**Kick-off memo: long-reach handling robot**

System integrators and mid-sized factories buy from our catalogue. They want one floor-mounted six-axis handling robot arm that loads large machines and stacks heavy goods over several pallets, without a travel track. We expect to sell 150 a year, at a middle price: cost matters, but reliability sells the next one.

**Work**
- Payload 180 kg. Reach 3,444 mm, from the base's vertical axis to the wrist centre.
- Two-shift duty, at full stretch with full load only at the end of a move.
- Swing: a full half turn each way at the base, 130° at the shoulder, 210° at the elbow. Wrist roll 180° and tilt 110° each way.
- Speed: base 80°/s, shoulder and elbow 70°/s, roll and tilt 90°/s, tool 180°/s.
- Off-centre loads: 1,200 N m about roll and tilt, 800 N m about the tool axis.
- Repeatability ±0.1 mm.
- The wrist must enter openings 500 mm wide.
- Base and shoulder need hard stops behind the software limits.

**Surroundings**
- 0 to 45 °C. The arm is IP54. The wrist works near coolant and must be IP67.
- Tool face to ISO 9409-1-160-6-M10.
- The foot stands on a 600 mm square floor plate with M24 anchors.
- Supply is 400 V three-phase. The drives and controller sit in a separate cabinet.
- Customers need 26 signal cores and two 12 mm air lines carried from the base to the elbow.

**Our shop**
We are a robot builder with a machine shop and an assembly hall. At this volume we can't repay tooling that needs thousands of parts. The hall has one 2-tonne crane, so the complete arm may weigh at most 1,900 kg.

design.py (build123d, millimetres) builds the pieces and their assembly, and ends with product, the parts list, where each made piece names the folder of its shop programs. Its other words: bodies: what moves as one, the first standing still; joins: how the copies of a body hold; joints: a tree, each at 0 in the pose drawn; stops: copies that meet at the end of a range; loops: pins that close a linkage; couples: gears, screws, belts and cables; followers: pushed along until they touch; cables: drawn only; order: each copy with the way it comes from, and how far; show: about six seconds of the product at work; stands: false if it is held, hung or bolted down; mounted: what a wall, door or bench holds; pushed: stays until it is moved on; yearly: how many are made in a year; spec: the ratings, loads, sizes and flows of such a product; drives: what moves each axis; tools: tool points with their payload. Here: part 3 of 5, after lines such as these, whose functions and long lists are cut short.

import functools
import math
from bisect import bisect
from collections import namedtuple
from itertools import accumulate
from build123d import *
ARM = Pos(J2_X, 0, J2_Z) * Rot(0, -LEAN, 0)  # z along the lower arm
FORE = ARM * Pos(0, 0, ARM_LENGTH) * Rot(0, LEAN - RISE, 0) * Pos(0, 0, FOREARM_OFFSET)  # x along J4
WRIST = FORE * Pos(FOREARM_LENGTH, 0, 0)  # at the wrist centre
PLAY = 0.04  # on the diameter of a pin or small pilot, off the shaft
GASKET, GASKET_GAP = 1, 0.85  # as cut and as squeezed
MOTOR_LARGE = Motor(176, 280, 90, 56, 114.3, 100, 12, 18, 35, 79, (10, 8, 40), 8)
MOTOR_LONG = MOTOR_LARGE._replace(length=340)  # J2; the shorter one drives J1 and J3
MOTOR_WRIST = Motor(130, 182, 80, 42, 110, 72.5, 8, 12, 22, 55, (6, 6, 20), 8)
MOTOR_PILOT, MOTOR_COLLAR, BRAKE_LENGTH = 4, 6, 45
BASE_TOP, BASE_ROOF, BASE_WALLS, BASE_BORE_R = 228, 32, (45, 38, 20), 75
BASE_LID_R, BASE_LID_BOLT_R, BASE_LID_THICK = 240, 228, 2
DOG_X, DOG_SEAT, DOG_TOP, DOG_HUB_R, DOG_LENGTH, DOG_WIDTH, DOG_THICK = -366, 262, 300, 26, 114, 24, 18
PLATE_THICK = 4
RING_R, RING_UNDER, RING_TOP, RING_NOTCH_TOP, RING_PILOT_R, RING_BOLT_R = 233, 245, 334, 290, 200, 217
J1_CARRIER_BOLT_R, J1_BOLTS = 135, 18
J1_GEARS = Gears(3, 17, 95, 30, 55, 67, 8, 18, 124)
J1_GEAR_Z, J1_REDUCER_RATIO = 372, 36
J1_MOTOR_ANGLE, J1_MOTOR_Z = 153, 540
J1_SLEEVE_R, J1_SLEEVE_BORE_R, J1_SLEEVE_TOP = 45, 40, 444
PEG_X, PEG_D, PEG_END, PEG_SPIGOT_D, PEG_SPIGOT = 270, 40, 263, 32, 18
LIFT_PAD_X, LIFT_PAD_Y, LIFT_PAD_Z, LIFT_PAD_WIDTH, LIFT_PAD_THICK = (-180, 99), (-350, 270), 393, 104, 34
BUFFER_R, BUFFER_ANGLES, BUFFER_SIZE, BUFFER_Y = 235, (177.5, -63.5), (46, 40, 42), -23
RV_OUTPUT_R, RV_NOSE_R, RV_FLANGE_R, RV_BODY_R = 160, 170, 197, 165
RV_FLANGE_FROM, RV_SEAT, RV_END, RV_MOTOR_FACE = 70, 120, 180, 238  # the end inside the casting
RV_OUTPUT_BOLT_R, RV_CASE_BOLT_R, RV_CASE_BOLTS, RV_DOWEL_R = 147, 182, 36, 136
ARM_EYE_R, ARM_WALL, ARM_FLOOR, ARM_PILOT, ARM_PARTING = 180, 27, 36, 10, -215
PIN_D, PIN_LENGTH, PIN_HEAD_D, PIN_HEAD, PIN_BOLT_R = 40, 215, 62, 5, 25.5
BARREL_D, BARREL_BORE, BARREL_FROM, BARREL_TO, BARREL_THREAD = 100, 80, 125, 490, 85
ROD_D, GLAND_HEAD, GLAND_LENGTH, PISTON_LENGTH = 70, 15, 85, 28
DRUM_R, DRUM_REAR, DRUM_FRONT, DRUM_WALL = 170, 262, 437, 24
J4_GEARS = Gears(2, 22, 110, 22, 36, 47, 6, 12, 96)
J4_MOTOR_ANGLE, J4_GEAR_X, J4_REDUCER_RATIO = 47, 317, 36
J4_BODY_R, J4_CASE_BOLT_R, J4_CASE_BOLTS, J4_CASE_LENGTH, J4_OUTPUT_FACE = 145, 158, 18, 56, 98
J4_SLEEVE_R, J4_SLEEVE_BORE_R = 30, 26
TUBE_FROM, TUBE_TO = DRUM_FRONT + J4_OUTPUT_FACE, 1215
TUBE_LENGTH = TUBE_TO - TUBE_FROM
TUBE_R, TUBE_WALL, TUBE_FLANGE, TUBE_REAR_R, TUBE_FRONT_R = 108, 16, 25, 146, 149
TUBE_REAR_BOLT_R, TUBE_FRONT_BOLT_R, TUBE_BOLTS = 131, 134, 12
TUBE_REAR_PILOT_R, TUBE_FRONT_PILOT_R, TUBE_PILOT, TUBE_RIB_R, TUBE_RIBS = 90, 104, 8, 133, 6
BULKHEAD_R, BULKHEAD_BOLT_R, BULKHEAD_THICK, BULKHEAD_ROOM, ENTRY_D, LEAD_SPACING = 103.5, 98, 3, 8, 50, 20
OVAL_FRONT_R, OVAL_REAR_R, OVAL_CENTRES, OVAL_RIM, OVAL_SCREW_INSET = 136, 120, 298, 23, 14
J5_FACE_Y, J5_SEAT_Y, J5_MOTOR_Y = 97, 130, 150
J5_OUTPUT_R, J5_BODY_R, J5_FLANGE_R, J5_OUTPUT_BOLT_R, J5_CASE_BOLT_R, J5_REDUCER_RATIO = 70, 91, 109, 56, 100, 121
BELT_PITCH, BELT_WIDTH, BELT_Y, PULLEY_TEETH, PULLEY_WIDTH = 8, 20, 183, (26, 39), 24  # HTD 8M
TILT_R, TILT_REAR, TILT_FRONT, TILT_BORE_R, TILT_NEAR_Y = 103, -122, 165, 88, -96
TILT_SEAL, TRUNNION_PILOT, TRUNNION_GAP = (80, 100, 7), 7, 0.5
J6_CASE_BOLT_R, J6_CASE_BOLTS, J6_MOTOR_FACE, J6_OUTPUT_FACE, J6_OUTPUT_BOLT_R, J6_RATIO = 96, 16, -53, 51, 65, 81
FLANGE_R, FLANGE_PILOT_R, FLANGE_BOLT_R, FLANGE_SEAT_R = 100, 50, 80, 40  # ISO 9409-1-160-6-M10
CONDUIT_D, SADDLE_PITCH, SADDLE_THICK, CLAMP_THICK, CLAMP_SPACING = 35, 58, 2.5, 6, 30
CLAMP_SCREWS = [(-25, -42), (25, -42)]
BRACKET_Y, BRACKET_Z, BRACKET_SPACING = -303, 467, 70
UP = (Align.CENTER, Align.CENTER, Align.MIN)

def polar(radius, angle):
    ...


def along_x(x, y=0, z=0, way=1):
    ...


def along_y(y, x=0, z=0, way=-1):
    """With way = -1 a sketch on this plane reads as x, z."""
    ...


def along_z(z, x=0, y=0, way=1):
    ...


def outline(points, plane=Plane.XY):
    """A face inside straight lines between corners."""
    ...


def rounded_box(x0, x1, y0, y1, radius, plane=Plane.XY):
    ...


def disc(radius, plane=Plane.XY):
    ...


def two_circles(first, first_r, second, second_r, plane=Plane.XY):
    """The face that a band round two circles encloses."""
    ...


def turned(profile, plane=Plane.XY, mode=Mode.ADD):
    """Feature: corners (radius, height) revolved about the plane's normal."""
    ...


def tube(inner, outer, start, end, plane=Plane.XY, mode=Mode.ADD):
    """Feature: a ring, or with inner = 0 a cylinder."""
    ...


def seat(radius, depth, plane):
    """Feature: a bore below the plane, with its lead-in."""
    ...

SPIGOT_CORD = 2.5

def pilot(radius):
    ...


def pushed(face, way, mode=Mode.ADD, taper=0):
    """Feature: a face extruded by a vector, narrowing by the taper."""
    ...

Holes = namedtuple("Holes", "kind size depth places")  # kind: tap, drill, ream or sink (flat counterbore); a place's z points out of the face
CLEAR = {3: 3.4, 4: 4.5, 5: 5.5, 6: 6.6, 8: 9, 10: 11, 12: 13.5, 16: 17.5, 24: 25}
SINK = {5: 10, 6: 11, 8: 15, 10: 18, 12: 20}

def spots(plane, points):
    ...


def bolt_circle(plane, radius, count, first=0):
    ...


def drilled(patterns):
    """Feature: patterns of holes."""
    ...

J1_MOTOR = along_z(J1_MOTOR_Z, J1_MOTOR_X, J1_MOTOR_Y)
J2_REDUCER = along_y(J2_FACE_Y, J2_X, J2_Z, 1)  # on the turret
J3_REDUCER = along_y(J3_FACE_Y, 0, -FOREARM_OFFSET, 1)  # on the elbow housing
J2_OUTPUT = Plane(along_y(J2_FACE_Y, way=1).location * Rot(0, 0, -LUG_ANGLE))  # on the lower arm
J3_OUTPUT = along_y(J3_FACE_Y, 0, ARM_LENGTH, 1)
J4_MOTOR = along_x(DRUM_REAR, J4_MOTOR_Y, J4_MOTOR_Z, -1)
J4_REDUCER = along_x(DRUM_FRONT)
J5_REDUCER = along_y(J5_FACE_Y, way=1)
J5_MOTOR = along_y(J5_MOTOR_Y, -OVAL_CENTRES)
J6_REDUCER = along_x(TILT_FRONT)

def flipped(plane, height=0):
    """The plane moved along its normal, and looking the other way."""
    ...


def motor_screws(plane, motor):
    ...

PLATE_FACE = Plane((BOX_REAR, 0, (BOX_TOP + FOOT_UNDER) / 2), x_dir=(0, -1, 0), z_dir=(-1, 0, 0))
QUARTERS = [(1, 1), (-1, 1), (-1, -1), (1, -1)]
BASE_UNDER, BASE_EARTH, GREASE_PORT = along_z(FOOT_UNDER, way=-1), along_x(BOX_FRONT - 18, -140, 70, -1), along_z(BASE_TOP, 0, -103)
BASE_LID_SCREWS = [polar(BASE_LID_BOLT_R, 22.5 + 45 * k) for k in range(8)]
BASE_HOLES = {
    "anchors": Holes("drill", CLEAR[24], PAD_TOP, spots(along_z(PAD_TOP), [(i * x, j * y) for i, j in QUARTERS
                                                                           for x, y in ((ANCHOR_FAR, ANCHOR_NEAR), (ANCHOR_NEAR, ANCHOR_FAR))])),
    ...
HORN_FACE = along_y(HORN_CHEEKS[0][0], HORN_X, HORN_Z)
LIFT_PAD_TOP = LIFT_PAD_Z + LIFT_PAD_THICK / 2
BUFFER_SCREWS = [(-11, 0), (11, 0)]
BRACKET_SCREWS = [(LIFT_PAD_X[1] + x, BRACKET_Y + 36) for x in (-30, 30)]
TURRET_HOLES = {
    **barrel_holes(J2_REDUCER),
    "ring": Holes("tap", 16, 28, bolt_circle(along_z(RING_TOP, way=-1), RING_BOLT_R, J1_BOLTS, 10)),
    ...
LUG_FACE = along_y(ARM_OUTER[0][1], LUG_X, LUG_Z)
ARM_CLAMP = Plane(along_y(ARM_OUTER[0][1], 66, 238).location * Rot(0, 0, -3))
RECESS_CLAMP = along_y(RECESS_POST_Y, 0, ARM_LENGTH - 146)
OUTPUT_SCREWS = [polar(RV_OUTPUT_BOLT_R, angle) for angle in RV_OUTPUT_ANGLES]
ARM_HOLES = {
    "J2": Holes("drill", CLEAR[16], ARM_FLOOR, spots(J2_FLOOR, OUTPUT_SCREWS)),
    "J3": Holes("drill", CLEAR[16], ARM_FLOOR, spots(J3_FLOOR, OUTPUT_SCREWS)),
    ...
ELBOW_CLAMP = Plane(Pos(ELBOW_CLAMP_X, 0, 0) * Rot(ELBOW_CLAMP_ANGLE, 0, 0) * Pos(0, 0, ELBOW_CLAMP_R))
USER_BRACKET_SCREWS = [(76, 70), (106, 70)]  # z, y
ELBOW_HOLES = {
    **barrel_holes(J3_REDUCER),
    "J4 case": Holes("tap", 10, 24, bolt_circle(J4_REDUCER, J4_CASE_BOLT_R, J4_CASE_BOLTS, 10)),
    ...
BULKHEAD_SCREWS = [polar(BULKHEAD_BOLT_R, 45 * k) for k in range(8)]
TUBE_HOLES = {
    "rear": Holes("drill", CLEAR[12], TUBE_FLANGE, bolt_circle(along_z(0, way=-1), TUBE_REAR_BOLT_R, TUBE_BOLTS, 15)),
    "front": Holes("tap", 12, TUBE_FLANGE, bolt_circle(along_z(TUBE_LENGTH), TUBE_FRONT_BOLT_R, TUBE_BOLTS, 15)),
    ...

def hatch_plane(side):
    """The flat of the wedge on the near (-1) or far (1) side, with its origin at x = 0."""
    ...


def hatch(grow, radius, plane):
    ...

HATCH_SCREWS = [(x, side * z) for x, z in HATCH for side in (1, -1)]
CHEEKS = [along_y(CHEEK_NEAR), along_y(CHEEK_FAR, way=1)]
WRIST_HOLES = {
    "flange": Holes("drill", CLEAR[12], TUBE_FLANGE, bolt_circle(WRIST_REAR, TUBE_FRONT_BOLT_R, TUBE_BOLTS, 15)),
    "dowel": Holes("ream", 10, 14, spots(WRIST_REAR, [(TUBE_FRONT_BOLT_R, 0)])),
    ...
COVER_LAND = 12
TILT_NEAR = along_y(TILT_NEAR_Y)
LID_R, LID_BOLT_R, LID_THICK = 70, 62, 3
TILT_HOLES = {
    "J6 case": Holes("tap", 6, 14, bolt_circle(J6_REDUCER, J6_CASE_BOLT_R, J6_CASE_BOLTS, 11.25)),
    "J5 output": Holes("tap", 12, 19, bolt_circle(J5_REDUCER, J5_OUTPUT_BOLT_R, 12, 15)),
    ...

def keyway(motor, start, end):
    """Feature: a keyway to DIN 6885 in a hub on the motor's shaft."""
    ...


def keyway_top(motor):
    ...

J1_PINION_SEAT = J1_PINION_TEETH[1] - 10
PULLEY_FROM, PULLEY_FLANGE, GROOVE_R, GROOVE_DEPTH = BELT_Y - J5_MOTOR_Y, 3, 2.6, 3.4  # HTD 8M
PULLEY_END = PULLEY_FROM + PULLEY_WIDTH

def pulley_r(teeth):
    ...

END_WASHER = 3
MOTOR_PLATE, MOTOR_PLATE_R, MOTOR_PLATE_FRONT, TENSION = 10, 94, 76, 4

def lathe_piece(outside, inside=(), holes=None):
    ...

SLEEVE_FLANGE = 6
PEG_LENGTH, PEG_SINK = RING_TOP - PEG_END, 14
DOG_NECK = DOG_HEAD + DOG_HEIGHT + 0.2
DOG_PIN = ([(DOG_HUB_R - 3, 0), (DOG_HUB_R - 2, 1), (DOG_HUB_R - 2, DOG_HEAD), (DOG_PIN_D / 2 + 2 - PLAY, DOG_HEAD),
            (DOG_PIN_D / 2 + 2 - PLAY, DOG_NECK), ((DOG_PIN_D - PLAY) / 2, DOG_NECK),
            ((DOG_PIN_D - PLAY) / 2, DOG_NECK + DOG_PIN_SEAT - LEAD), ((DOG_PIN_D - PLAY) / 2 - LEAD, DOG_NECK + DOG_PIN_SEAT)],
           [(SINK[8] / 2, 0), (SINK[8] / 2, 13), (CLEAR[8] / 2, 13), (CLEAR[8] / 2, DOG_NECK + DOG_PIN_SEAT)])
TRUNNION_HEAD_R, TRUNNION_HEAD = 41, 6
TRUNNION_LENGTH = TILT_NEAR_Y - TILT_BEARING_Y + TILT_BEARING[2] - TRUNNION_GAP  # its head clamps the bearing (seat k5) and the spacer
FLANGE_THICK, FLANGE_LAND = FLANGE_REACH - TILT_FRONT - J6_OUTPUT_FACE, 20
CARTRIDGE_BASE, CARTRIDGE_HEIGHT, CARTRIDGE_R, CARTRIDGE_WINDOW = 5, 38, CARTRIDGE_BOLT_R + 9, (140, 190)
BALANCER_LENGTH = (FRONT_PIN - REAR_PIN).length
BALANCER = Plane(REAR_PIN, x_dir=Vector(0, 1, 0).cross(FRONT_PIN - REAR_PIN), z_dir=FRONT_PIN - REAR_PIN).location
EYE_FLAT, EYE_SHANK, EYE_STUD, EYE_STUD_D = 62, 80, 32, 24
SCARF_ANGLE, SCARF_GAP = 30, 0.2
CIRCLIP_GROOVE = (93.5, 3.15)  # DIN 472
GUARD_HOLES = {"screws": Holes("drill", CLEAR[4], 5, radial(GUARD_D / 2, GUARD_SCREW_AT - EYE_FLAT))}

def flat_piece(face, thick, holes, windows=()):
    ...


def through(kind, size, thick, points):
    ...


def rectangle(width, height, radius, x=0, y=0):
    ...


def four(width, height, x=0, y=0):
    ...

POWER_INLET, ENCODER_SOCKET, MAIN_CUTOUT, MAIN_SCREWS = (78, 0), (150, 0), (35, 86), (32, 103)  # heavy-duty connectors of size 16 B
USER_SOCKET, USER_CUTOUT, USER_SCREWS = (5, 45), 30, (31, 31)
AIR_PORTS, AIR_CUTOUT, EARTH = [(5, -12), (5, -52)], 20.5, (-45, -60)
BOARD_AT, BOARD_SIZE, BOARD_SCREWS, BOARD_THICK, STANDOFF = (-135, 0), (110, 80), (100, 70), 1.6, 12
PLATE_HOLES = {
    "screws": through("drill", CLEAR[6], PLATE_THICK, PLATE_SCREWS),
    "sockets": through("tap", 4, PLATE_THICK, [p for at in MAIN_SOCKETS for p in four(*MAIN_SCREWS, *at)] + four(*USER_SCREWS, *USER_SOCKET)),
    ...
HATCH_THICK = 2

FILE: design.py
def make_hatch():
    return flat_piece(hatch(9, 8, Plane.XY), HATCH_THICK, {"screws": through("drill", CLEAR[5], HATCH_THICK, HATCH_SCREWS)})


def make_hatch_gasket():
    return flat_piece(hatch(9, 8, Plane.XY), GASKET, {"screws": through("drill", CLEAR[5], GASKET, HATCH_SCREWS)}, [hatch(-9, 8, Plane.XY)])


LID_SCREWS = [polar(LID_BOLT_R, 30 + 60 * k) for k in range(6)]


def make_tilt_lid():
    return flat_piece(disc(LID_R), LID_THICK, {"screws": through("drill", CLEAR[5], LID_THICK, LID_SCREWS)})


def make_lid_gasket():
    return flat_piece(disc(LID_R), GASKET, {"screws": through("drill", CLEAR[5], GASKET, LID_SCREWS)}, [disc(LID_BOLT_R - 9)])


def make_base_lid():
    """Keeps what lies on the floor out of the dome and the connector box."""
    return flat_piece(disc(BASE_LID_R), BASE_LID_THICK, {"screws": through("drill", CLEAR[5], BASE_LID_THICK, BASE_LID_SCREWS)})


def make_bulkhead():
    """Shuts the wrist off from the tube and holds its leads, which twist over the metre behind it."""
    return flat_piece(disc(BULKHEAD_R), BULKHEAD_THICK, {"screws": through("drill", CLEAR[5], BULKHEAD_THICK, BULKHEAD_SCREWS),
                                                         "entry": through("drill", ENTRY_D + 0.5, BULKHEAD_THICK, [(0, 0)])})


def make_bulkhead_gasket():
    return flat_piece(disc(BULKHEAD_R), GASKET, {"screws": through("drill", CLEAR[5], GASKET, BULKHEAD_SCREWS)}, [disc(TUBE_R - TUBE_WALL)])


CLAMP_HOLES = {"saddles": through("tap", 5, CLAMP_THICK, four(SADDLE_PITCH, CLAMP_SPACING)), "screws": through("drill", CLEAR[6], CLAMP_THICK, CLAMP_SCREWS)}


def make_clamp_plate():
    return flat_piece(rounded_box(-40, 40, -53, 28, 5), CLAMP_THICK, CLAMP_HOLES)


Angle = namedtuple("Angle", "thick radius width foot upright")  # the foot lies on z = 0 toward +y; the upright's outer face is y = 0
CONDUIT_BRACKET = Angle(CLAMP_THICK, 8, LIFT_PAD_WIDTH - 4, 47, BRACKET_Z - LIFT_PAD_TOP + 42)
USER_BRACKET = Angle(PLATE_THICK, 4, 88, 42, 160)
CONDUIT_BRACKET_HOLES = {
    "foot": through("drill", CLEAR[8], CLAMP_THICK, [(x - LIFT_PAD_X[1], y - BRACKET_Y) for x, y in BRACKET_SCREWS]),
    "saddles": Holes("tap", 5, CLAMP_THICK, spots(along_y(0), four(BRACKET_SPACING, SADDLE_PITCH, 0, BRACKET_Z - LIFT_PAD_TOP + 4))),
}
USER_BRACKET_AT = Plane((DRUM_REAR, USER_BRACKET_SCREWS[0][1] + 27, 104), x_dir=(0, 0, -1), z_dir=(-1, 0, 0))
ARM_SOCKET, ARM_AIR, JUNCTION_AT, JUNCTION_SIZE = (-18, 132), [(24, 138), (24, 106)], (0, 56), (76, 56, 46)
JUNCTION_SCREWS = [(-26, JUNCTION_AT[1]), (26, JUNCTION_AT[1])]
USER_BRACKET_HOLES = {
    "foot": through("drill", CLEAR[8], USER_BRACKET.thick, [(USER_BRACKET_AT.origin.Z - z, USER_BRACKET_AT.origin.Y - y) for z, y in USER_BRACKET_SCREWS]),
    "socket": Holes("drill", USER_CUTOUT, USER_BRACKET.thick, spots(along_y(0), [ARM_SOCKET])),
    "socket screws": Holes("tap", 4, USER_BRACKET.thick, spots(along_y(0), four(*USER_SCREWS, *ARM_SOCKET))),
    "air": Holes("drill", AIR_CUTOUT, USER_BRACKET.thick, spots(along_y(0), ARM_AIR)),
    "junction": Holes("drill", CLEAR[5], USER_BRACKET.thick, spots(along_y(0), JUNCTION_SCREWS)),
}


def angle_bracket(size, holes):
    thick, radius = size.thick, size.radius
    with BuildPart() as bracket:
        pushed(outline([(0, 0, radius + thick), (size.foot, 0), (size.foot, thick), (thick, thick, radius), (thick, size.upright), (0, size.upright)],
                       Plane.YZ.offset(-size.width / 2)), (size.width, 0, 0))
        drilled(holes)
    return bracket.part


def make_conduit_bracket():
    return angle_bracket(CONDUIT_BRACKET, CONDUIT_BRACKET_HOLES)


def make_user_bracket():
    return angle_bracket(USER_BRACKET, USER_BRACKET_HOLES)


# ================================================================ bought: servo motors, with the flange on z = 0 and the shaft toward +z
RUN = 0.04  # between the fixed and the turning parts of a unit


def face_groove(bore, cord, plane):
    """Feature: the groove of an O-ring in a unit's mounting face."""
    tube(bore / 2, bore / 2 + 1.35 * cord, -0.78 * cord, 0, plane, Mode.SUBTRACT)


def motor_o_ring(motor):
    return round(motor.pilot_d) + 6, 2.5


def motor_section(motor, z, fins=True):
    """A square with its corners notched for the screws."""
    half, notch = motor.side / 2, polar(motor.bolt_r, 45)[0] - motor.screw
    side = [(half, -notch, 4)]
    for y in [notch * f for f in (-0.8, -0.62, -0.44, 0.44, 0.62, 0.8)] * fins:
        side += [(half, y - 2), (half - 3, y - 1.5), (half - 3, y + 1.5), (half, y + 2)]
    side += [(half, notch, 4), (notch, notch, motor.screw * 0.8)]
    turn = lambda p, k: (*tuple(Vector(*p[:2]).rotate(Axis.Z, 90 * k))[:2], *p[2:])
    return outline([turn(p, k) for k in range(4) for p in side], along_z(z))


def power_plug(motor):
    """Where the power and brake lead leaves, and which way: an angled plug on the large motors, a flat gland on the small ones."""
    if motor.side > 150:
        return Plane((motor.side / 2 + 50, 0, 138 - motor.length))
    return along_x(motor.side / 2 + 2.5, 0, -J6_MOTOR_FACE - TILT_FRONT)


def encoder_plug(motor):
    return along_x(motor.cap_d / 2 + (38 if motor.side > 150 else 4), 0, 16 - motor.length - motor.cap_length)

def motor_stator(motor):
    half, rear = motor.side / 2, BRAKE_LENGTH - motor.length
    with BuildPart() as stator:
        pushed(outline([(i * half, j * half, -0.13 * motor.side) for i, j in QUARTERS]), (0, 0, -motor.flange))
        pushed(motor_section(motor, -motor.flange), (0, 0, rear + motor.flange))
        turned([(0, 0), ((motor.pilot_d - PLAY) / 2, 0), ((motor.pilot_d - PLAY) / 2, MOTOR_PILOT, -0.5), (0, MOTOR_PILOT)])
        face_groove(*motor_o_ring(motor), Plane.XY)
        tube(0, motor.shaft_d / 2 + 3 + RUN, rear, MOTOR_PILOT, mode=Mode.SUBTRACT)
        tube(0, 0.28 * motor.side + 0.8, rear + 20, -30, mode=Mode.SUBTRACT)
        drilled({"screws": Holes("drill", CLEAR[motor.screw], motor.flange, motor_screws(Plane.XY, motor))})
        plug = power_plug(motor)
        if motor.side > 150:
            socket = along_x(half - 4, 0, plug.origin.Z - 50)
            pushed(rounded_box(-26, 26, -26, 26, 5, socket), (22, 0, 0))
            turned([(0, 0), (20, 0), (20, 42), (17, 42), (17, 72, 8), (0, 72)], socket)
            turned([(0, -50), (14, -50), (14, -22), (16, -22), (16, -8), (10, 0), (0, 0)], plug)
        else:
            tube(0, 9, -5, 0, plug)
    return stator.part


def motor_brake(motor):
    with BuildPart() as brake:
        pushed(motor_section(motor, -motor.length, motor.side > 150), (0, 0, BRAKE_LENGTH))
        tube(0, motor.shaft_d / 2 + 4, -motor.length, 0, mode=Mode.SUBTRACT)
        tube(0, 0.32 * motor.side + 1, 15.7 - motor.length, 24.3 - motor.length, mode=Mode.SUBTRACT)
    return brake.part


def motor_encoder(motor):
    top, radius = -motor.length - motor.cap_length, motor.cap_d / 2
    with BuildPart() as cap:
        turned([(0, top), (radius - 1, top, 3), (radius - 1, top + 0.5 * motor.cap_length), (radius, top + 0.5 * motor.cap_length),
                (radius, -motor.length), (radius - 5, -motor.length),
                (radius - 5, top + 5), (0, top + 5)])
        with BuildSketch(along_z(top)):
            with PolarLocations(radius - 1, 20, 9):
                Rectangle(4, 3)
        extrude(amount=0.45 * motor.cap_length, mode=Mode.SUBTRACT)
        tip = encoder_plug(motor).origin
        tube(0, 0.045 * motor.side + 1, radius - 4, tip.X, along_x(0, 0, tip.Z))
    return cap.part


def key_seat(motor, end):
    """The plane under the key in a shaft that ends at that height."""
    _, height, length = motor.key
    return along_x(keyway_top(motor) - 0.3 - height, 0, end - 3 - length / 2 - 3 * (motor.side > 150))


def keyed_shaft(motor, end):
    """Features: the key's seat, and the thread in the shaft's end."""
    with BuildSketch(key_seat(motor, end), mode=Mode.PRIVATE) as slot:
        SlotOverall(motor.key[2], motor.key[0])
    extrude(slot.sketch, 10, mode=Mode.SUBTRACT)
    drilled(shaft_holes(motor, end))


def shaft_holes(motor, end):
    return {"end": Holes("tap", motor.end_screw, 22, [along_z(end).location])}


def motor_rotor(motor):
    shaft, collar, core, disc_r, rear = motor.shaft_d / 2 - 0.01, motor.shaft_d / 2 + 3, 0.28 * motor.side, 0.32 * motor.side, -motor.length
    with BuildPart() as rotor:
        turned([(0, motor.shaft_length), (shaft, motor.shaft_length, -0.8), (shaft, MOTOR_COLLAR), (collar, MOTOR_COLLAR),
                (collar, -30 - RUN), (core, -30 - RUN), (core, rear + BRAKE_LENGTH + 20 + RUN),
                (collar, rear + BRAKE_LENGTH + 20 + RUN), (collar, rear + 24), (disc_r, rear + 24), (disc_r, rear + 16),
                (collar, rear + 16), (collar, rear - 14), (motor.cap_d / 2 - 10, rear - 14),
                (motor.cap_d / 2 - 10, rear - 17), (0, rear - 17)])
        keyed_shaft(motor, motor.shaft_length)
    return rotor.part


def key(motor):
    with BuildPart() as piece:
        with BuildSketch():
            SlotOverall(motor.key[2], motor.key[0])
        extrude(amount=motor.key[1])
    return piece.part


# ================================================================ bought: cycloidal reducers, each as case, output and input
def shifted(profile, dr):
    """One part's face to the next, with the running gap: radii move by dr, and shoulders away from the metal."""
    out = [list(p) for p in profile]
    for a, b in zip(out, out[1:]):
        if abs(a[1] - b[1]) < 1e-6:
            a[1] = b[1] = a[1] + dr * (1 if b[0] < a[0] else -1)
    return [(r + dr, z) for r, z in out]


def inside_of(profile):
    return shifted(profile, RUN)[::-1]


J1_MAIN = [(168, BASE_TOP + 4), (168, 262), (150, 262), (150, 338), (166, 338), (166, RING_TOP + 22)]
J1_INPUT_FACE = [(58, 250), (58, 300), (64, 300), (64, 320), (58, 320), (58, RING_TOP + 22)]
J1_CARRIER_HOLES = {
    "base": Holes("tap", 16, 30, bolt_circle(along_z(BASE_TOP, way=-1), J1_CARRIER_BOLT_R, J1_BOLTS)),
    "sleeve": Holes("tap", 5, 12, bolt_circle(along_z(BASE_TOP - 8, way=-1), J1_SLEEVE_R + 13, 4, 45)),
    "dowel": Holes("ream", 12.03, 16, spots(along_z(BASE_TOP, way=-1), [(100, 0)])),
    "grease": Holes("drill", 8, 20, [flipped(GREASE_PORT).location]),
}
J1_INPUT_HOLES = {"gear": Holes("tap", 8, 14, bolt_circle(along_z(J1_GEAR_Z), J1_GEARS.bolt_r, 6))}
J1_O_RING, J1_SLEEVE_O_RING, PORT_O_RING = (2 * RING_PILOT_R + 5, 3.5), (2 * J1_SLEEVE_R + 4, 2.5), (12, 2)


def j1_case():
    with BuildPart() as case:
        turned([(204, BASE_TOP + 4), (204, RING_UNDER), (RING_R, RING_UNDER, -2), (RING_R, RING_TOP, -1),
                (pilot(RING_PILOT_R), RING_TOP), (pilot(RING_PILOT_R), RING_TOP + 22, -1), *inside_of(J1_MAIN)])
        with BuildSketch(along_z(RING_UNDER)):
            with PolarLocations(RING_BOLT_R + 17.5, J1_BOLTS, 10):
                RectangleRounded(60, 30, 10)
        extrude(amount=RING_NOTCH_TOP - RING_UNDER, mode=Mode.SUBTRACT)
        face_groove(*J1_O_RING, along_z(RING_TOP))
        drilled({"screws": Holes("drill", CLEAR[16], RING_TOP - RING_NOTCH_TOP, bolt_circle(along_z(RING_TOP), RING_BOLT_R, J1_BOLTS, 10))})
    return case.part


def j1_carrier():
    with BuildPart() as carrier:
        turned([(J1_SLEEVE_R + RUN, 249), (J1_SLEEVE_R + RUN, BASE_TOP - 8, -0.5), (pilot(BASE_BORE_R), BASE_TOP - 8, -1),
                (pilot(BASE_BORE_R), BASE_TOP), (168, BASE_TOP), *J1_MAIN[1:],
                *inside_of(J1_INPUT_FACE)[:-1], (58 + RUN, 249)])
        face_groove(*J1_SLEEVE_O_RING, along_z(BASE_TOP - 8, way=-1))
        face_groove(*PORT_O_RING, flipped(GREASE_PORT))
        drilled(J1_CARRIER_HOLES)
    return carrier.part


def j1_input():
    with BuildPart() as sleeve:
        turned([(J1_SLEEVE_R + 2, 250), *J1_INPUT_FACE[:-1], (58, J1_GEAR_Z - 14), (78, J1_GEAR_Z - 14), (78, J1_GEAR_Z), (pilot(J1_GEARS.bore_r), J1_GEAR_Z),
                (pilot(J1_GEARS.bore_r), J1_GEAR_Z + 8, -0.5), (J1_SLEEVE_R + 2, J1_GEAR_Z + 8)])
        drilled(J1_INPUT_HOLES)
    return sleeve.part


RV_MAIN = [(pilot(RV_OUTPUT_R), ARM_PILOT + 4), (pilot(RV_OUTPUT_R), 44), (140, 44), (140, 160), (152, 160), (152, RV_END)]
RV_INPUT_FACE = [(28, 90), (28, 105), (36, 105), (36, 125), (28, 125), (28, RV_END)]
RV_OUTPUT_HOLES = {
    "arm": Holes("tap", 16, 28, spots(along_z(0, way=-1), OUTPUT_SCREWS)),
    "dowels": Holes("ream", 12.03, 16, bolt_circle(along_z(0, way=-1), RV_DOWEL_R, 2)),
}
RV_O_RING = (2 * RV_BODY_R + 6, 3.5)


def rv_case():
    with BuildPart() as case:
        turned([(RV_NOSE_R, RV_MAIN[0][1], -2), (RV_NOSE_R, RV_FLANGE_FROM), (RV_FLANGE_R, RV_FLANGE_FROM, -1.5),
                (RV_FLANGE_R, RV_SEAT, -1.5), (pilot(RV_BODY_R), RV_SEAT),
                (pilot(RV_BODY_R), RV_SEAT + 20, -1), (RV_BODY_R - 2, RV_SEAT + 20), (RV_BODY_R - 2, RV_END, -1), *inside_of(RV_MAIN)])
        face_groove(*RV_O_RING, along_z(RV_SEAT))
        drilled({"screws": Holes("drill", CLEAR[12], RV_SEAT - RV_FLANGE_FROM, bolt_circle(along_z(RV_SEAT), RV_CASE_BOLT_R, RV_CASE_BOLTS, 5))})
    return case.part


def rv_output():
    with BuildPart() as output:
        turned([(0, 0), (pilot(RV_OUTPUT_R), 0, -1), *RV_MAIN[1:], *inside_of(RV_INPUT_FACE)[:-1], (28 + RUN, 89), (0, 89)])
        drilled(RV_OUTPUT_HOLES)
    return output.part


def keyed_input(face, mouth, floor, motor):
    """A reducer's input gear, with its hub bored for the motor's shaft."""
    with BuildPart() as gear:
        turned([(0, face[0][1]), *face[:-1], (face[-1][0], mouth, -1), (0, mouth)])
        seat(motor.shaft_d / 2, mouth - floor, along_z(mouth))
        keyway(motor, floor, mouth)
    return gear.part


def rv_input():
    return keyed_input(RV_INPUT_FACE, RV_MOTOR_FACE - 12, RV_MOTOR_FACE - MOTOR_LARGE.shaft_length - 2, MOTOR_LARGE)


J4_MAIN = [(124, -45), (124, -30), (110, -30), (110, 40), (126, 40), (126, J4_CASE_LENGTH + 10)]
J4_INPUT_FACE = [(42, -45), (42, -20), (48, -20), (48, 0), (42, 0), (42, 20)]
J4_GEAR_FACE = J4_GEAR_X - DRUM_FRONT
J4_OUTPUT_HOLES = {
    "tube": Holes("tap", 12, 23, bolt_circle(along_z(J4_OUTPUT_FACE), TUBE_REAR_BOLT_R, TUBE_BOLTS, 15)),
    "sleeve": Holes("tap", 5, 12, bolt_circle(along_z(J4_OUTPUT_FACE + TUBE_PILOT - 1), J4_SLEEVE_R + 13, 4, 45)),
    "dowel": Holes("ream", 10.03, 13, spots(along_z(J4_OUTPUT_FACE), [(TUBE_REAR_BOLT_R - 8, 0)])),
}
J4_INPUT_HOLES = {"gear": Holes("tap", 6, 12, bolt_circle(along_z(J4_GEAR_FACE, way=-1), J4_GEARS.bolt_r, 6))}
J4_O_RING, J4_SLEEVE_O_RING, J4_SCREW_SEAT = (2 * J4_BODY_R + 5, 2.5), (2 * J4_SLEEVE_R + 4, 2.5), J4_CASE_LENGTH - 11


def j4_case():
    with BuildPart() as case:
        turned([(J4_BODY_R - 2, -45, -1), (J4_BODY_R - 2, -20), (pilot(J4_BODY_R), -20, -1), (pilot(J4_BODY_R), 0),
                (DRUM_R, 0), (DRUM_R, J4_CASE_LENGTH, -1), (148, J4_CASE_LENGTH),
                (148, J4_MAIN[-1][1]), *inside_of(J4_MAIN)])
        face_groove(*J4_O_RING, along_z(0, way=-1))
        ring = bolt_circle(along_z(J4_CASE_LENGTH), J4_CASE_BOLT_R, J4_CASE_BOLTS, 10)
        drilled({"screws": Holes("drill", CLEAR[10], J4_CASE_LENGTH, ring), "heads": Holes("sink", SINK[10], J4_CASE_LENGTH - J4_SCREW_SEAT, ring)})
    return case.part


def j4_output():
    top = J4_OUTPUT_FACE + TUBE_PILOT - 1
    with BuildPart() as output:
        turned([*J4_MAIN[:-1], (126, J4_MAIN[-1][1] + 2), (TUBE_REAR_R, J4_MAIN[-1][1] + 2, -1),
                (TUBE_REAR_R, J4_OUTPUT_FACE, -1), (pilot(TUBE_REAR_PILOT_R), J4_OUTPUT_FACE),
                (pilot(TUBE_REAR_PILOT_R), top, -0.5), (J4_SLEEVE_R + RUN, top, -0.5), (J4_SLEEVE_R + RUN, 21), (42 + RUN, 21), *inside_of(J4_INPUT_FACE)[1:]])
        face_groove(*J4_SLEEVE_O_RING, along_z(top))
        drilled(J4_OUTPUT_HOLES)
    return output.part


def j4_input():
    with BuildPart() as sleeve:
        turned([(J4_SLEEVE_R + 2, J4_GEAR_FACE - 6), (pilot(J4_GEARS.bore_r), J4_GEAR_FACE - 6, -0.5),
                (pilot(J4_GEARS.bore_r), J4_GEAR_FACE), (56, J4_GEAR_FACE), (56, J4_GEAR_FACE + 12),
                (42, J4_GEAR_FACE + 12), *J4_INPUT_FACE[1:], (J4_SLEEVE_R + 2, 20)])
        drilled(J4_INPUT_HOLES)
    return sleeve.part


J5_SEAT, J5_FLANGE, J5_END, J5_SCREW_SEAT = J5_SEAT_Y - J5_FACE_Y, 20, 75, 63
J5_MAIN = [(pilot(J5_OUTPUT_R), 9), (pilot(J5_OUTPUT_R), 30), (78, 30), (78, 50), (J5_OUTPUT_R, 50), (J5_OUTPUT_R, J5_END)]
J5_INPUT_FACE = [(15, 12), (15, 30), (24, 30), (24, 50), (15, 50), (15, J5_END)]
J5_O_RING = (2 * J5_BODY_R + 3, 2)
J5_SHOULDER = BELT_Y - PULLEY_FLANGE - J5_FACE_Y
J5_SHAFT_END = J5_MOTOR_Y + MOTOR_WRIST.shaft_length - J5_FACE_Y


def j5_case():
    with BuildPart() as case:
        turned([(pilot(J5_BODY_R), 9, -1), (pilot(J5_BODY_R), J5_SEAT), (J5_FLANGE_R, J5_SEAT), (J5_FLANGE_R, J5_SEAT + J5_FLANGE, -1),
                (J5_BODY_R - 2, J5_SEAT + J5_FLANGE), (J5_BODY_R - 2, J5_END, -1),
                *inside_of(J5_MAIN)])
        face_groove(*J5_O_RING, along_z(J5_SEAT, way=-1))
        drilled({"screws": Holes("drill", CLEAR[8], J5_FLANGE, bolt_circle(along_z(J5_SEAT + J5_FLANGE), J5_CASE_BOLT_R, 16, 11.25))})
    return case.part


def j5_output():
    with BuildPart() as output:
        turned([(0, 0), (pilot(J5_OUTPUT_R), 0, -1), *J5_MAIN[1:], *inside_of(J5_INPUT_FACE)[:-1], (15 + RUN, 11), (0, 11)])
        ring = bolt_circle(along_z(J5_END), J5_OUTPUT_BOLT_R, 12, 15)
        drilled({"screws": Holes("drill", CLEAR[12], J5_END, ring), "heads": Holes("sink", SINK[12], J5_END - J5_SCREW_SEAT, ring),
                 "dowel": Holes("ream", 8.03, 10, spots(along_z(0, way=-1), [(40, 0)]))})
    return output.part


def j5_input():
    radius = MOTOR_WRIST.shaft_d / 2 - 0.01
    with BuildPart() as shaft:
        turned([(0, 12), *J5_INPUT_FACE[:-1], (15, J5_SHOULDER), (radius, J5_SHOULDER), (radius, J5_SHAFT_END, -0.8), (0, J5_SHAFT_END)])
        keyed_shaft(MOTOR_WRIST, J5_SHAFT_END)
    return shaft.part


J6_FLANGE, J6_SCREW_SEAT = 25, 18
J6_MAIN = [(74, -28), (74, -14), (64, -14), (64, 6), (76, 6), (76, J6_FLANGE)]
J6_INPUT_FACE = [(17, -28), (17, -12), (24, -12), (24, 2), (17, 2), (17, 14)]
J6_CASE_HOLES = {"motor": Holes("tap", 8, 16, motor_screws(along_z(J6_MOTOR_FACE, way=-1), MOTOR_WRIST))}
J6_OUTPUT_HOLES = {
    "flange": Holes("tap", 10, 18, bolt_circle(along_z(J6_OUTPUT_FACE), J6_OUTPUT_BOLT_R, 12, 15)),
    "dowel": Holes("ream", 8.03, 11, spots(along_z(J6_OUTPUT_FACE), [(-J6_OUTPUT_BOLT_R, 0)])),
}
J6_O_RING = (2 * TILT_BORE_R + 3, 2)


def j6_case():
    pilot_r = MOTOR_WRIST.pilot_d / 2
    with BuildPart() as case:
        turned([(pilot_r, J6_MOTOR_FACE, -0.5), (TILT_BORE_R - 1.5, J6_MOTOR_FACE, -1), (TILT_BORE_R - 1.5, -18),
                (pilot(TILT_BORE_R), -18, -0.8), (pilot(TILT_BORE_R), 0), (TILT_R, 0), (TILT_R, J6_FLANGE, -1),
                *inside_of(J6_MAIN)[:-1], (74 + RUN, -29), (19, -29), (19, J6_MOTOR_FACE + 5), (pilot_r, J6_MOTOR_FACE + 5)])
        face_groove(*J6_O_RING, along_z(0, way=-1))
        ring = bolt_circle(along_z(J6_FLANGE), J6_CASE_BOLT_R, J6_CASE_BOLTS, 11.25)
        drilled({"screws": Holes("drill", CLEAR[6], J6_FLANGE, ring), "heads": Holes("sink", SINK[6], J6_FLANGE - J6_SCREW_SEAT, ring), **J6_CASE_HOLES})
    return case.part


def j6_output():
    with BuildPart() as output:
        turned([*J6_MAIN[:-1], (76, J6_FLANGE + 2), (87, J6_FLANGE + 2, -1), (87, J6_OUTPUT_FACE, -1),
                (pilot(FLANGE_SEAT_R), J6_OUTPUT_FACE), (pilot(FLANGE_SEAT_R), J6_OUTPUT_FACE + 4, -0.5),
                (0, J6_OUTPUT_FACE + 4), (0, 15), (17 + RUN, 15), *inside_of(J6_INPUT_FACE)[1:]])
        drilled(J6_OUTPUT_HOLES)
    return output.part


def j6_input():
    face = [(r, -z) for r, z in J6_INPUT_FACE[::-1]]
    return keyed_input(face, -J6_MOTOR_FACE - MOTOR_COLLAR - 2, -J6_MOTOR_FACE - MOTOR_WRIST.shaft_length - 2, MOTOR_WRIST)


# ================================================================ bought: standard parts
def ring(bore, outer, width):
    with BuildPart() as piece:
        tube(bore / 2, outer / 2, 0, width)
    return piece.part


def bearing_rings(bore, outer, width):
    track = bore / 2 + (outer - bore) * 0.17
    inner = [(track, 0), (track, width * 0.3), (track + 3, width * 0.3), (track + 3, width * 0.7), (track, width * 0.7), (track, width)]
    return lathe_piece(inner, [(bore / 2, 0), (bore / 2, width)]), lathe_piece([(outer / 2, 0), (outer / 2, width)], shifted(inner, RUN))


def lip_seal(bore, outer, width, grip=0.2):
    return lathe_piece([(outer / 2, 0), (outer / 2, width)],
                       [(bore / 2 + 2, 0), (bore / 2 + 2, width * 0.3), (bore / 2 - grip, width * 0.6), (bore / 2 + 1.5, width)])


def o_ring(bore, cord):
    with BuildPart() as piece:
        Torus((bore + cord) / 2, cord / 2)
    return piece.part


@functools.cache
def screw(standard, size, length):
    """Head on z = 0, shank toward -z; a set screw's top is on z = 0."""
    head = {"ISO4762": {3: (5.5, 3), 4: (7, 4), 5: (8.5, 5), 6: (10, 6), 8: (13, 8), 10: (16, 10), 12: (18, 12), 16: (24, 16)},
            "ISO7380": {4: (7.6, 2.2), 5: (9.5, 2.75), 6: (10.5, 3.3)}, "ISO4026": {size: (size, 0)}}[standard][size]
    key_size = {3: 2.5, 4: 3, 5: 4, 6: 5, 8: 6, 10: 8, 12: 10, 16: 14}[size] * (1 if standard == "ISO4762" else 0.6 if standard == "ISO4026" else 0.8)
    radius, height = head[0] / 2, head[1]
    crown = {"ISO4762": [(radius, 0), (radius, height, -0.1 * height)],
             "ISO7380": [(radius, 0), (radius, 0.3 * height), (0.42 * radius, height)], "ISO4026": []}[standard]
    with BuildPart() as piece:
        turned([(0, -length), (size / 2, -length, -0.5), (size / 2, 0), *crown, (0, height)])
        with BuildSketch(along_z(height)):
            RegularPolygon(key_size / 2, 6, major_radius=False)
        extrude(amount=-0.55 * (height or 0.6 * length), mode=Mode.SUBTRACT)
    return piece.part


def nut(size, across=10, height=5.2):
    with BuildPart() as piece:
        with BuildSketch():
            RegularPolygon(across / 2, 6, major_radius=False)
            Circle(size / 2, mode=Mode.SUBTRACT)
        extrude(amount=height)
    return piece.part


WASHER = 1.6


def washer(size):
    return ring(size + 0.4, 2 * size, WASHER)


def standoff(size, length):
    return ring(size, 4.2, length)


DOWEL_PRESS, DOWEL_LAND = 0.02, 0.2  # p6 in H7; of the diameter


def diamond_pin(size, length):
    """The shank is pressed in. The head bears on two lands, toward +y and -y: it clocks a joint, and leaves the centring to the pilot."""
    shank, head, neck, land = (size + DOWEL_PRESS) / 2, (size - PLAY) / 2, length / 2 - 1, DOWEL_LAND * size / 2
    with BuildPart() as pin:
        turned([(0, 0), (shank - 0.8, 0), (shank, 1), (shank, neck), (head, neck), (head, length - 1), (head - 0.8, length), (0, length)])
        crest = math.sqrt(head ** 2 - land ** 2)
        waist = land + crest * math.tan(math.radians(30))
        for side in (1, -1):
            relief = [(side * waist, 0), (side * land, crest), (side * size, size), (side * size, -size), (side * land, -crest)]
            pushed(outline(relief, along_z(neck)), (0, 0, length - neck), Mode.SUBTRACT)
    return pin.part


def belt():
    small, large = (pulley_r(teeth) for teeth in PULLEY_TEETH)
    with BuildPart() as band:  # teeth left out
        pushed(two_circles((0, 0), large + 2.5, (-OVAL_CENTRES, 0), small + 2.5), (0, 0, BELT_WIDTH))
        pushed(two_circles((0, 0), large, (-OVAL_CENTRES, 0), small), (0, 0, BELT_WIDTH), Mode.SUBTRACT)
    return band.part


BUFFER_SEAT = BUFFER_SIZE[2] - 11


def buffer():
    with BuildPart() as block:
        pushed(rectangle(*BUFFER_SIZE[:2], 5), (0, 0, BUFFER_SIZE[2]))
        fillet(block.edges().group_by(Axis.Z)[-1], 3)
        drilled({"screws": through("drill", CLEAR[10], BUFFER_SIZE[2], BUFFER_SCREWS),
                 "heads": Holes("sink", SINK[10], BUFFER_SIZE[2] - BUFFER_SEAT, spots(along_z(BUFFER_SIZE[2]), BUFFER_SCREWS))})
    return block.part


def saddle():
    """Feet on z = 0; the conduit runs along y."""
    inner, outer, foot = CONDUIT_D / 2, CONDUIT_D / 2 + SADDLE_THICK, SADDLE_PITCH / 2 + 8
    with BuildPart() as strap:
        with BuildSketch(along_y(7)):
            with Locations((0, inner)):
                Circle(outer)
            Rectangle(2 * outer, inner, align=(Align.CENTER, Align.MIN))
            Rectangle(2 * foot, SADDLE_THICK, align=(Align.CENTER, Align.MIN))
            with Locations((0, inner)):
                Circle(inner, mode=Mode.SUBTRACT)
            Rectangle(2 * inner, 2 * inner, mode=Mode.SUBTRACT)
        extrude(amount=14)
        drilled({"screws": through("drill", CLEAR[5], SADDLE_THICK, [(-SADDLE_PITCH / 2, 0), (SADDLE_PITCH / 2, 0)])})
    return strap.part


SOCKET_FLANGE = 4


def main_socket():
    with BuildPart() as socket:
        pushed(rectangle(43, 113, 4), (0, 0, SOCKET_FLANGE))
        pushed(rectangle(43, 92, 4), (0, 0, 30))
        pushed(rectangle(MAIN_CUTOUT[0] - 1, MAIN_CUTOUT[1] - 2, 2), (0, 0, -22))
        pushed(Pos(0, 0, 30) * rectangle(35, 84, 2), (0, 0, -16), Mode.SUBTRACT)
        with Locations((0, 0, 14)), GridLocations(14, 13, 2, 6):
            Cylinder(2, 13, align=UP)
        for side in (1, -1):  # locking lever
            pushed(outline([(-40, 10, 4), (40, 10, 4), (24, 42, 6), (-24, 42, 6)], Plane.YZ.offset(side * 21.5)), (side * 2.5, 0, 0))
        drilled({"screws": through("drill", CLEAR[4], SOCKET_FLANGE, four(*MAIN_SCREWS))})
    return socket.part


def user_socket():
    with BuildPart() as socket:
        pushed(rectangle(40, 40, 4), (0, 0, SOCKET_FLANGE))
        turned([(0, -16), (USER_CUTOUT / 2 - 0.5, -16), (USER_CUTOUT / 2 - 0.5, 0), (16, 0), (16, 22), (13, 22), (13, 10), (0, 10)])
        drilled({"screws": through("drill", CLEAR[4], SOCKET_FLANGE, four(*USER_SCREWS))})
    return socket.part


def air_fitting():
    with BuildPart() as fitting:
        with BuildSketch():
            RegularPolygon(12, 6, major_radius=False)
        extrude(amount=7)
        turned([(0, -24), (10, -24), (10, 16), (8.5, 16), (8.5, 20), (0, 20)])
        tube(0, 6, -24, 20, mode=Mode.SUBTRACT)
    return fitting.part


POWER_D, ENCODER_D, WRIST_POWER_D, WRIST_ENCODER_D, HOSE_D, EARTH_D = 14, 7, 9, 6, 12, 5
ENTRY_HEAD, ENTRY_THREAD = 12, 12


def cable_entry():
    with BuildPart() as entry:
        turned([(0, -ENTRY_THREAD), (ENTRY_D / 2, -ENTRY_THREAD, -0.8), (ENTRY_D / 2, 0), (ENTRY_D / 2 + 6, 0), (ENTRY_D / 2 + 6, ENTRY_HEAD, -2), (0, ENTRY_HEAD)])
        for x, y in four(LEAD_SPACING, LEAD_SPACING):
            tube(0, (WRIST_POWER_D if x > 0 else WRIST_ENCODER_D) / 2, -ENTRY_THREAD, ENTRY_HEAD, along_z(0, x, y), Mode.SUBTRACT)
    return entry.part


LUG_THICK, LUG_END = 1, along_x(22, 0, 3.5)


def earth_lug():
    with BuildPart() as lug:
        pushed(two_circles((0, 0), 6, (14, 0), 2.5), (0, 0, LUG_THICK))
        tube(0, LUG_END.origin.Z - 0.2, -10, 0, LUG_END)
        tube(0, EARTH_D / 2, -8, 0, LUG_END, Mode.SUBTRACT)
        tube(0, 3.2, 0, LUG_THICK, mode=Mode.SUBTRACT)
    return lug.part


JUNCTION_HOLES = {"screws": Holes("tap", 5, 10, spots(along_z(0, way=-1), [(x, 0) for x, _ in JUNCTION_SCREWS]))}


def junction():
    with BuildPart() as box:
        pushed(rectangle(*JUNCTION_SIZE[:2], 5), (0, 0, JUNCTION_SIZE[2]))
        drilled(JUNCTION_HOLES)
    return box.part


def circlip(bore):
    """DIN 472, as it sits in its groove."""
    with BuildPart() as clip:
        tube(bore / 2 - 4, CIRCLIP_GROOVE[0] / 2, 0, 3)
        Box(bore, 8, 3, align=(Align.MIN, Align.CENTER, Align.MIN), mode=Mode.SUBTRACT)
    return clip.part


def back_up_ring(bore, outer, width):
    """ISO 3601-4: the scarf cut opens it, to go into its groove."""
    with BuildPart() as piece:
        tube(bore / 2, outer / 2, 0, width)
        with Locations(Location((0, 0, width / 2), (SCARF_ANGLE, 0, 0))):
            Box(outer, 4 * width, SCARF_GAP, align=(Align.MAX, Align.CENTER, Align.CENTER), mode=Mode.SUBTRACT)
    return piece.part


# ================================================================ where the pieces sit
HERE, OVER = Location(), Rot(180, 0, 0)
up = lambda height: Pos(0, 0, height)
turn = lambda angle: Rot(0, 0, angle)
J2_CASE, J3_CASE = J2_REDUCER.location, FORE * J3_REDUCER.location
J2_OUT, J3_OUT = ARM * J2_OUTPUT.location, ARM * J3_OUTPUT.location
J4_CASE, J5_CASE, J6_CASE = FORE * J4_REDUCER.location, WRIST * J5_REDUCER.location, WRIST * J6_REDUCER.location
J1_INPUT = turn(J1_MOTOR_ANGLE + 180 / J1_GEARS.wheel)  # a gap of the wheel faces the pinion
J4_INPUT = J4_CASE * turn(J4_MOTOR_ANGLE + 180 / J4_GEARS.wheel)
MOTOR_FLANGES = [flipped(J1_MOTOR).location, J2_CASE * up(RV_MOTOR_FACE) * OVER, J3_CASE * up(RV_MOTOR_FACE) * OVER, FORE * flipped(J4_MOTOR).location,
                 WRIST * flipped(J5_MOTOR).location, J6_CASE * up(J6_MOTOR_FACE)]
MOTORS = [MOTOR_LARGE, MOTOR_LONG, MOTOR_LARGE, MOTOR_WRIST, MOTOR_WRIST, MOTOR_WRIST]
MOTOR_BODIES = ["turret", "turret", "elbow", "elbow", "forearm", "tilt"]
STATORS = [flange * turn(angle) for flange, angle in zip(MOTOR_FLANGES, (0, 270, 0, 180, 180, 90))]
ROTORS = [flange * turn(angle) for flange, angle in zip(MOTOR_FLANGES, (180 - J1_MOTOR_ANGLE, 0, 0, 180 + J4_MOTOR_ANGLE, 0, 0))]
KEYS = [rotor * key_seat(motor, motor.shaft_length).location for rotor, motor in zip(ROTORS, MOTORS)]
J5_PULLEY = J5_CASE * up(J5_MOTOR_Y - J5_FACE_Y)
TUBE = FORE * along_x(TUBE_FROM).location
BULKHEAD = TUBE * up(TUBE_LENGTH + TUBE_PILOT + GASKET_GAP)
TRUNNION_AT = WRIST * TILT_NEAR.location * up(TRUNNION_GAP)
PLATE = PLATE_FACE.offset(GASKET_GAP).location
PLATE_OUT = PLATE * up(PLATE_THICK)
BOARD = PLATE * Pos(*BOARD_AT, PLATE_THICK - STANDOFF) * OVER
EARTH_LUGS = [PLATE * Pos(*EARTH) * OVER, BASE_EARTH.location]
BRACKET = Pos(LIFT_PAD_X[1], BRACKET_Y, LIFT_PAD_TOP)
USER = FORE * USER_BRACKET_AT.location
USER_OUT = USER * along_y(0).location
JUNCTION = USER_OUT * Pos(*JUNCTION_AT)
CLAMPS = [("lower arm", ARM * ARM_CLAMP.location), ("lower arm", ARM * RECESS_CLAMP.location), ("elbow", FORE * ELBOW_CLAMP.location)]
SADDLES = [("turret", [BRACKET * along_y(0, x, BRACKET_Z - LIFT_PAD_TOP + 4).location * turn(90) for x in (-BRACKET_SPACING / 2, BRACKET_SPACING / 2)]),
           *[(name, [clamp * Pos(0, y, CLAMP_THICK) for y in (-CLAMP_SPACING / 2, CLAMP_SPACING / 2)]) for name, clamp in CLAMPS]]
HATCHES = [WRIST * hatch_plane(side).location for side in (-1, 1)]
COVERS = [WRIST * cheek.location for cheek in CHEEKS]
AIR_FITTINGS = [PLATE_OUT * Pos(*port) for port in AIR_PORTS] + [USER_OUT * Pos(*port) for port in ARM_AIR]
ROD_END = BALANCER * up(BALANCER_LENGTH) * Rot(0, 180, 0)
GLAND_AT = BALANCER * up(BARREL_TO + GLAND_HEAD) * OVER
PLUGS = [BALANCER * up(BARREL_FROM), GLAND_AT * up(GLAND_HEAD)]  # from their shoulders into the barrel
EYES = [end * along_y(0).location for end in (BALANCER, ROD_END)]  # z along the pins, toward the circlips
PINS = [HORN_FACE.location, ARM * LUG_FACE.location]
TUBE_O_RING, WRIST_O_RING = (2 * TUBE_REAR_PILOT_R, SPIGOT_CORD), (2 * TUBE_FRONT_PILOT_R, SPIGOT_CORD)


def over(frame, holes, grip=0):
    """The places of the screws that go into a pattern of holes through so much metal."""
    return [frame * place * up(grip) for place in holes.places]


def far_ends(frame, holes):
    return [place * OVER for place in over(frame, holes, -holes.depth)]

def in_groove(face, size):
    return [face * up(-0.39 * size[1])]


def ring_name(size):
    return "ORING {:g}x{:g}".format(*size)


# Standard parts by the lot: the standard, then the body and places of each batch that is fitted together.
# Cap screws are of class 12.9, with thread locker. Plugs go in with thread sealant; the bearing spacer and the hatch gaskets have flange sealant on both faces, the base lid on its upper one.
LOTS = {
    "J1 carrier screw": ("ISO4762 M16x55", ("base", over(HERE, J1_CARRIER_HOLES["base"], BASE_ROOF))),
    "J1 ring screw": ("ISO4762 M16x65", ("turret", over(HERE, TURRET_HOLES["ring"], RING_TOP - RING_NOTCH_TOP))),
    "J1 gear screw": ("ISO4762 M8x30", ("J1 input", over(J1_INPUT, J1_INPUT_HOLES["gear"], J1_GEARS.web))),
    "J1 pinion screw": ("ISO4762 M8x100", ("J1 rotor", [ROTORS[0] * up(J1_PINION_SEAT)])),
    "Sleeve screw": ("ISO4762 M5x16", ("base", over(HERE, J1_CARRIER_HOLES["sleeve"], SLEEVE_FLANGE)),
                     ("forearm", over(J4_CASE, J4_OUTPUT_HOLES["sleeve"], SLEEVE_FLANGE))),
    "Dog screw": ("ISO4762 M8x80", ("base", [Pos(DOG_X, 0, DOG_SEAT + DOG_NECK - DOG_PIN[1][1][1])])),
    "Peg screw": ("ISO4762 M12x100", ("turret", [Pos(PEG_X, 0, PEG_END + PEG_SINK) * OVER])),
    "Large motor screw": ("ISO4762 M12x35", *[(MOTOR_BODIES[k], motor_screws(Plane(MOTOR_FLANGES[k] * OVER * up(MOTOR_LARGE.flange)), MOTOR_LARGE))
                                              for k in range(3)]),
    "Wrist motor screw": ("ISO4762 M8x25", *[(MOTOR_BODIES[k], motor_screws(Plane(MOTOR_FLANGES[k] * OVER * up(MOTOR_WRIST.flange)), MOTOR_WRIST)) for k in (3, 5)]),
    "J5 motor screw": ("ISO4762 M8x22", ("forearm", motor_screws(Plane(MOTOR_FLANGES[4] * OVER * up(MOTOR_WRIST.flange)), MOTOR_WRIST))),
    "Case screw": ("ISO4762 M12x70", ("turret", over(HERE, TURRET_HOLES["case"], RV_SEAT - RV_FLANGE_FROM)),
                   ("elbow", over(FORE, ELBOW_HOLES["case"], RV_SEAT - RV_FLANGE_FROM))),
    "Arm screw": ("ISO4762 M16x60", *[("lower arm", over(output, RV_OUTPUT_HOLES["arm"], ARM_FLOOR)) for output in (J2_OUT, J3_OUT)]),
    "Buffer screw": ("ISO4762 M10x45", ("turret", over(HERE, TURRET_HOLES["buffers"], BUFFER_SEAT))),
    "Pin screw": ("ISO4762 M5x14", ("turret", over(HERE, TURRET_HOLES["pin screws"], PIN_HEAD)), ("lower arm", over(ARM, ARM_HOLES["pin screws"], PIN_HEAD))),
    "Guard screw": ("ISO7380 M4x10", ("rod", over(ROD_END * up(EYE_FLAT), GUARD_HOLES["screws"]))),
    "J4 case screw": ("ISO4762 M10x65", ("elbow", over(FORE, ELBOW_HOLES["J4 case"], J4_SCREW_SEAT))),
    "J4 gear screw": ("ISO4762 M6x22", ("J4 input", over(J4_INPUT, J4_INPUT_HOLES["gear"], J4_GEARS.web))),
    "Shaft screw": ("ISO4762 M8x25", *[(name, [shaft * up(PULLEY_END + END_WASHER)])
                                       for name, shaft in (("J4 rotor", ROTORS[3]), ("J5 rotor", ROTORS[4]), ("J5 input", J5_PULLEY))]),
    "Tube screw": ("ISO4762 M12x45", ("forearm", over(J4_CASE, J4_OUTPUT_HOLES["tube"], TUBE_FLANGE)), ("forearm", over(TUBE, TUBE_HOLES["front"], TUBE_FLANGE))),
    "J5 case screw": ("ISO4762 M8x30", ("forearm", over(WRIST, WRIST_HOLES["J5 case"], J5_FLANGE))),
    "J5 output screw": ("ISO4762 M12x80", ("tilt", over(WRIST, TILT_HOLES["J5 output"], J5_SCREW_SEAT))),
    "Motor plate screw": ("ISO4762 M8x25", ("forearm", over(WRIST, WRIST_HOLES["motor plate"], MOTOR_PLATE + WASHER))),
    "Motor plate washer": ("ISO7089 M8", ("forearm", over(WRIST, WRIST_HOLES["motor plate"], MOTOR_PLATE))),
    "Trunnion screw": ("ISO4762 M6x60", ("tilt", over(WRIST, TILT_HOLES["trunnion"], TRUNNION_GAP + TRUNNION_LENGTH + TRUNNION_HEAD))),
    "Cartridge screw": ("ISO4762 M5x14", ("forearm", over(WRIST, WRIST_HOLES["cartridge"], CARTRIDGE_BASE))),
    "J6 case screw": ("ISO4762 M6x30", ("tilt", over(WRIST, TILT_HOLES["J6 case"], J6_SCREW_SEAT))),
    "Flange screw": ("ISO4762 M10x35", ("flange", over(J6_CASE, J6_OUTPUT_HOLES["flange"], FLANGE_LAND))),
    "Cover screw": ("ISO4762 M6x25", ("forearm", over(WRIST, WRIST_HOLES["covers"], GASKET_GAP + COVER_LAND))),
    "Hatch screw": ("ISO7380 M5x10", ("forearm", over(WRIST, WRIST_HOLES["hatches"], GASKET_GAP + HATCH_THICK))),
    "Lid screw": ("ISO7380 M5x12", ("tilt", over(WRIST, TILT_HOLES["lid"], GASKET_GAP + LID_THICK))),
    "Plate screw": ("ISO4762 M6x16", ("base", over(HERE, BASE_HOLES["plate"], GASKET_GAP + PLATE_THICK))),
    "Socket screw": ("ISO4762 M4x8", ("base", over(PLATE, PLATE_HOLES["sockets"], SOCKET_FLANGE)),
                     ("elbow", over(USER, USER_BRACKET_HOLES["socket screws"], SOCKET_FLANGE))),
    "Earth bolt": ("ISO4762 M6x12", ("base", over(PLATE, PLATE_HOLES["earth"]))),
    "Earth nut": ("ISO4032 M6", ("base", [EARTH_LUGS[0] * up(LUG_THICK)])),
    "Earth screw": ("ISO4762 M6x10", ("base", [EARTH_LUGS[1] * up(LUG_THICK)])),
    "Base lid screw": ("ISO7380 M5x10", ("base", over(HERE, BASE_HOLES["lid"], BASE_LID_THICK))),
    "Bulkhead screw": ("ISO7380 M5x12", ("forearm", over(TUBE, TUBE_HOLES["bulkhead"], GASKET_GAP + BULKHEAD_THICK))),
    "Cheek plug": ("ISO4026 M5x8", ("forearm", far_ends(WRIST, WRIST_HOLES["cartridge"]))),
    "Drum plug": ("ISO4026 M8x8", ("elbow", far_ends(FORE, ELBOW_HOLES["bracket"]))),
    "Standoff": (f"STANDOFF M3x{STANDOFF}", ("base", [place * OVER for place in over(PLATE, PLATE_HOLES["standoffs"])])),
    "Board screw": ("ISO4762 M3x8", ("base", [BOARD * Pos(*point, BOARD_THICK) for point in four(*BOARD_SCREWS)])),
    "Bracket screw": ("ISO4762 M8x18", ("turret", over(HERE, TURRET_HOLES["bracket"], CLAMP_THICK)),
                      ("elbow", over(FORE, ELBOW_HOLES["bracket"], USER_BRACKET.thick))),
    "Junction screw": ("ISO4762 M5x10", ("elbow", over(JUNCTION, JUNCTION_HOLES["screws"], USER_BRACKET.thick))),
    "Clamp screw": ("ISO4762 M6x16", *[(name, over(clamp, CLAMP_HOLES["screws"])) for name, clamp in CLAMPS]),
    "Saddle screw": ("ISO7380 M5x8", *[(name, [place * Pos(side * SADDLE_PITCH / 2, 0, SADDLE_THICK) for place in places for side in (1, -1)])
                                       for name, places in SADDLES]),
    "Grease plug": ("ISO4026 M12x12", ("base", over(HERE, BASE_HOLES["grease plug"])),
                    ("turret", over(HERE, TURRET_HOLES["J1 grease"]) + over(HERE, TURRET_HOLES["grease"])),
                    ("elbow", over(FORE, ELBOW_HOLES["grease"]) + over(FORE, ELBOW_HOLES["J4 grease"]))),
    "Large dowel": ("DIAMOND 12x30", ("base", over(HERE, BASE_HOLES["dowel"], -15)), ("lower arm", over(ARM, ARM_HOLES["dowels"], -15))),
    "Tube dowel": ("DIAMOND 10x24", ("forearm", over(TUBE, TUBE_HOLES["rear dowel"], -12) + over(TUBE, TUBE_HOLES["front dowel"], -12))),
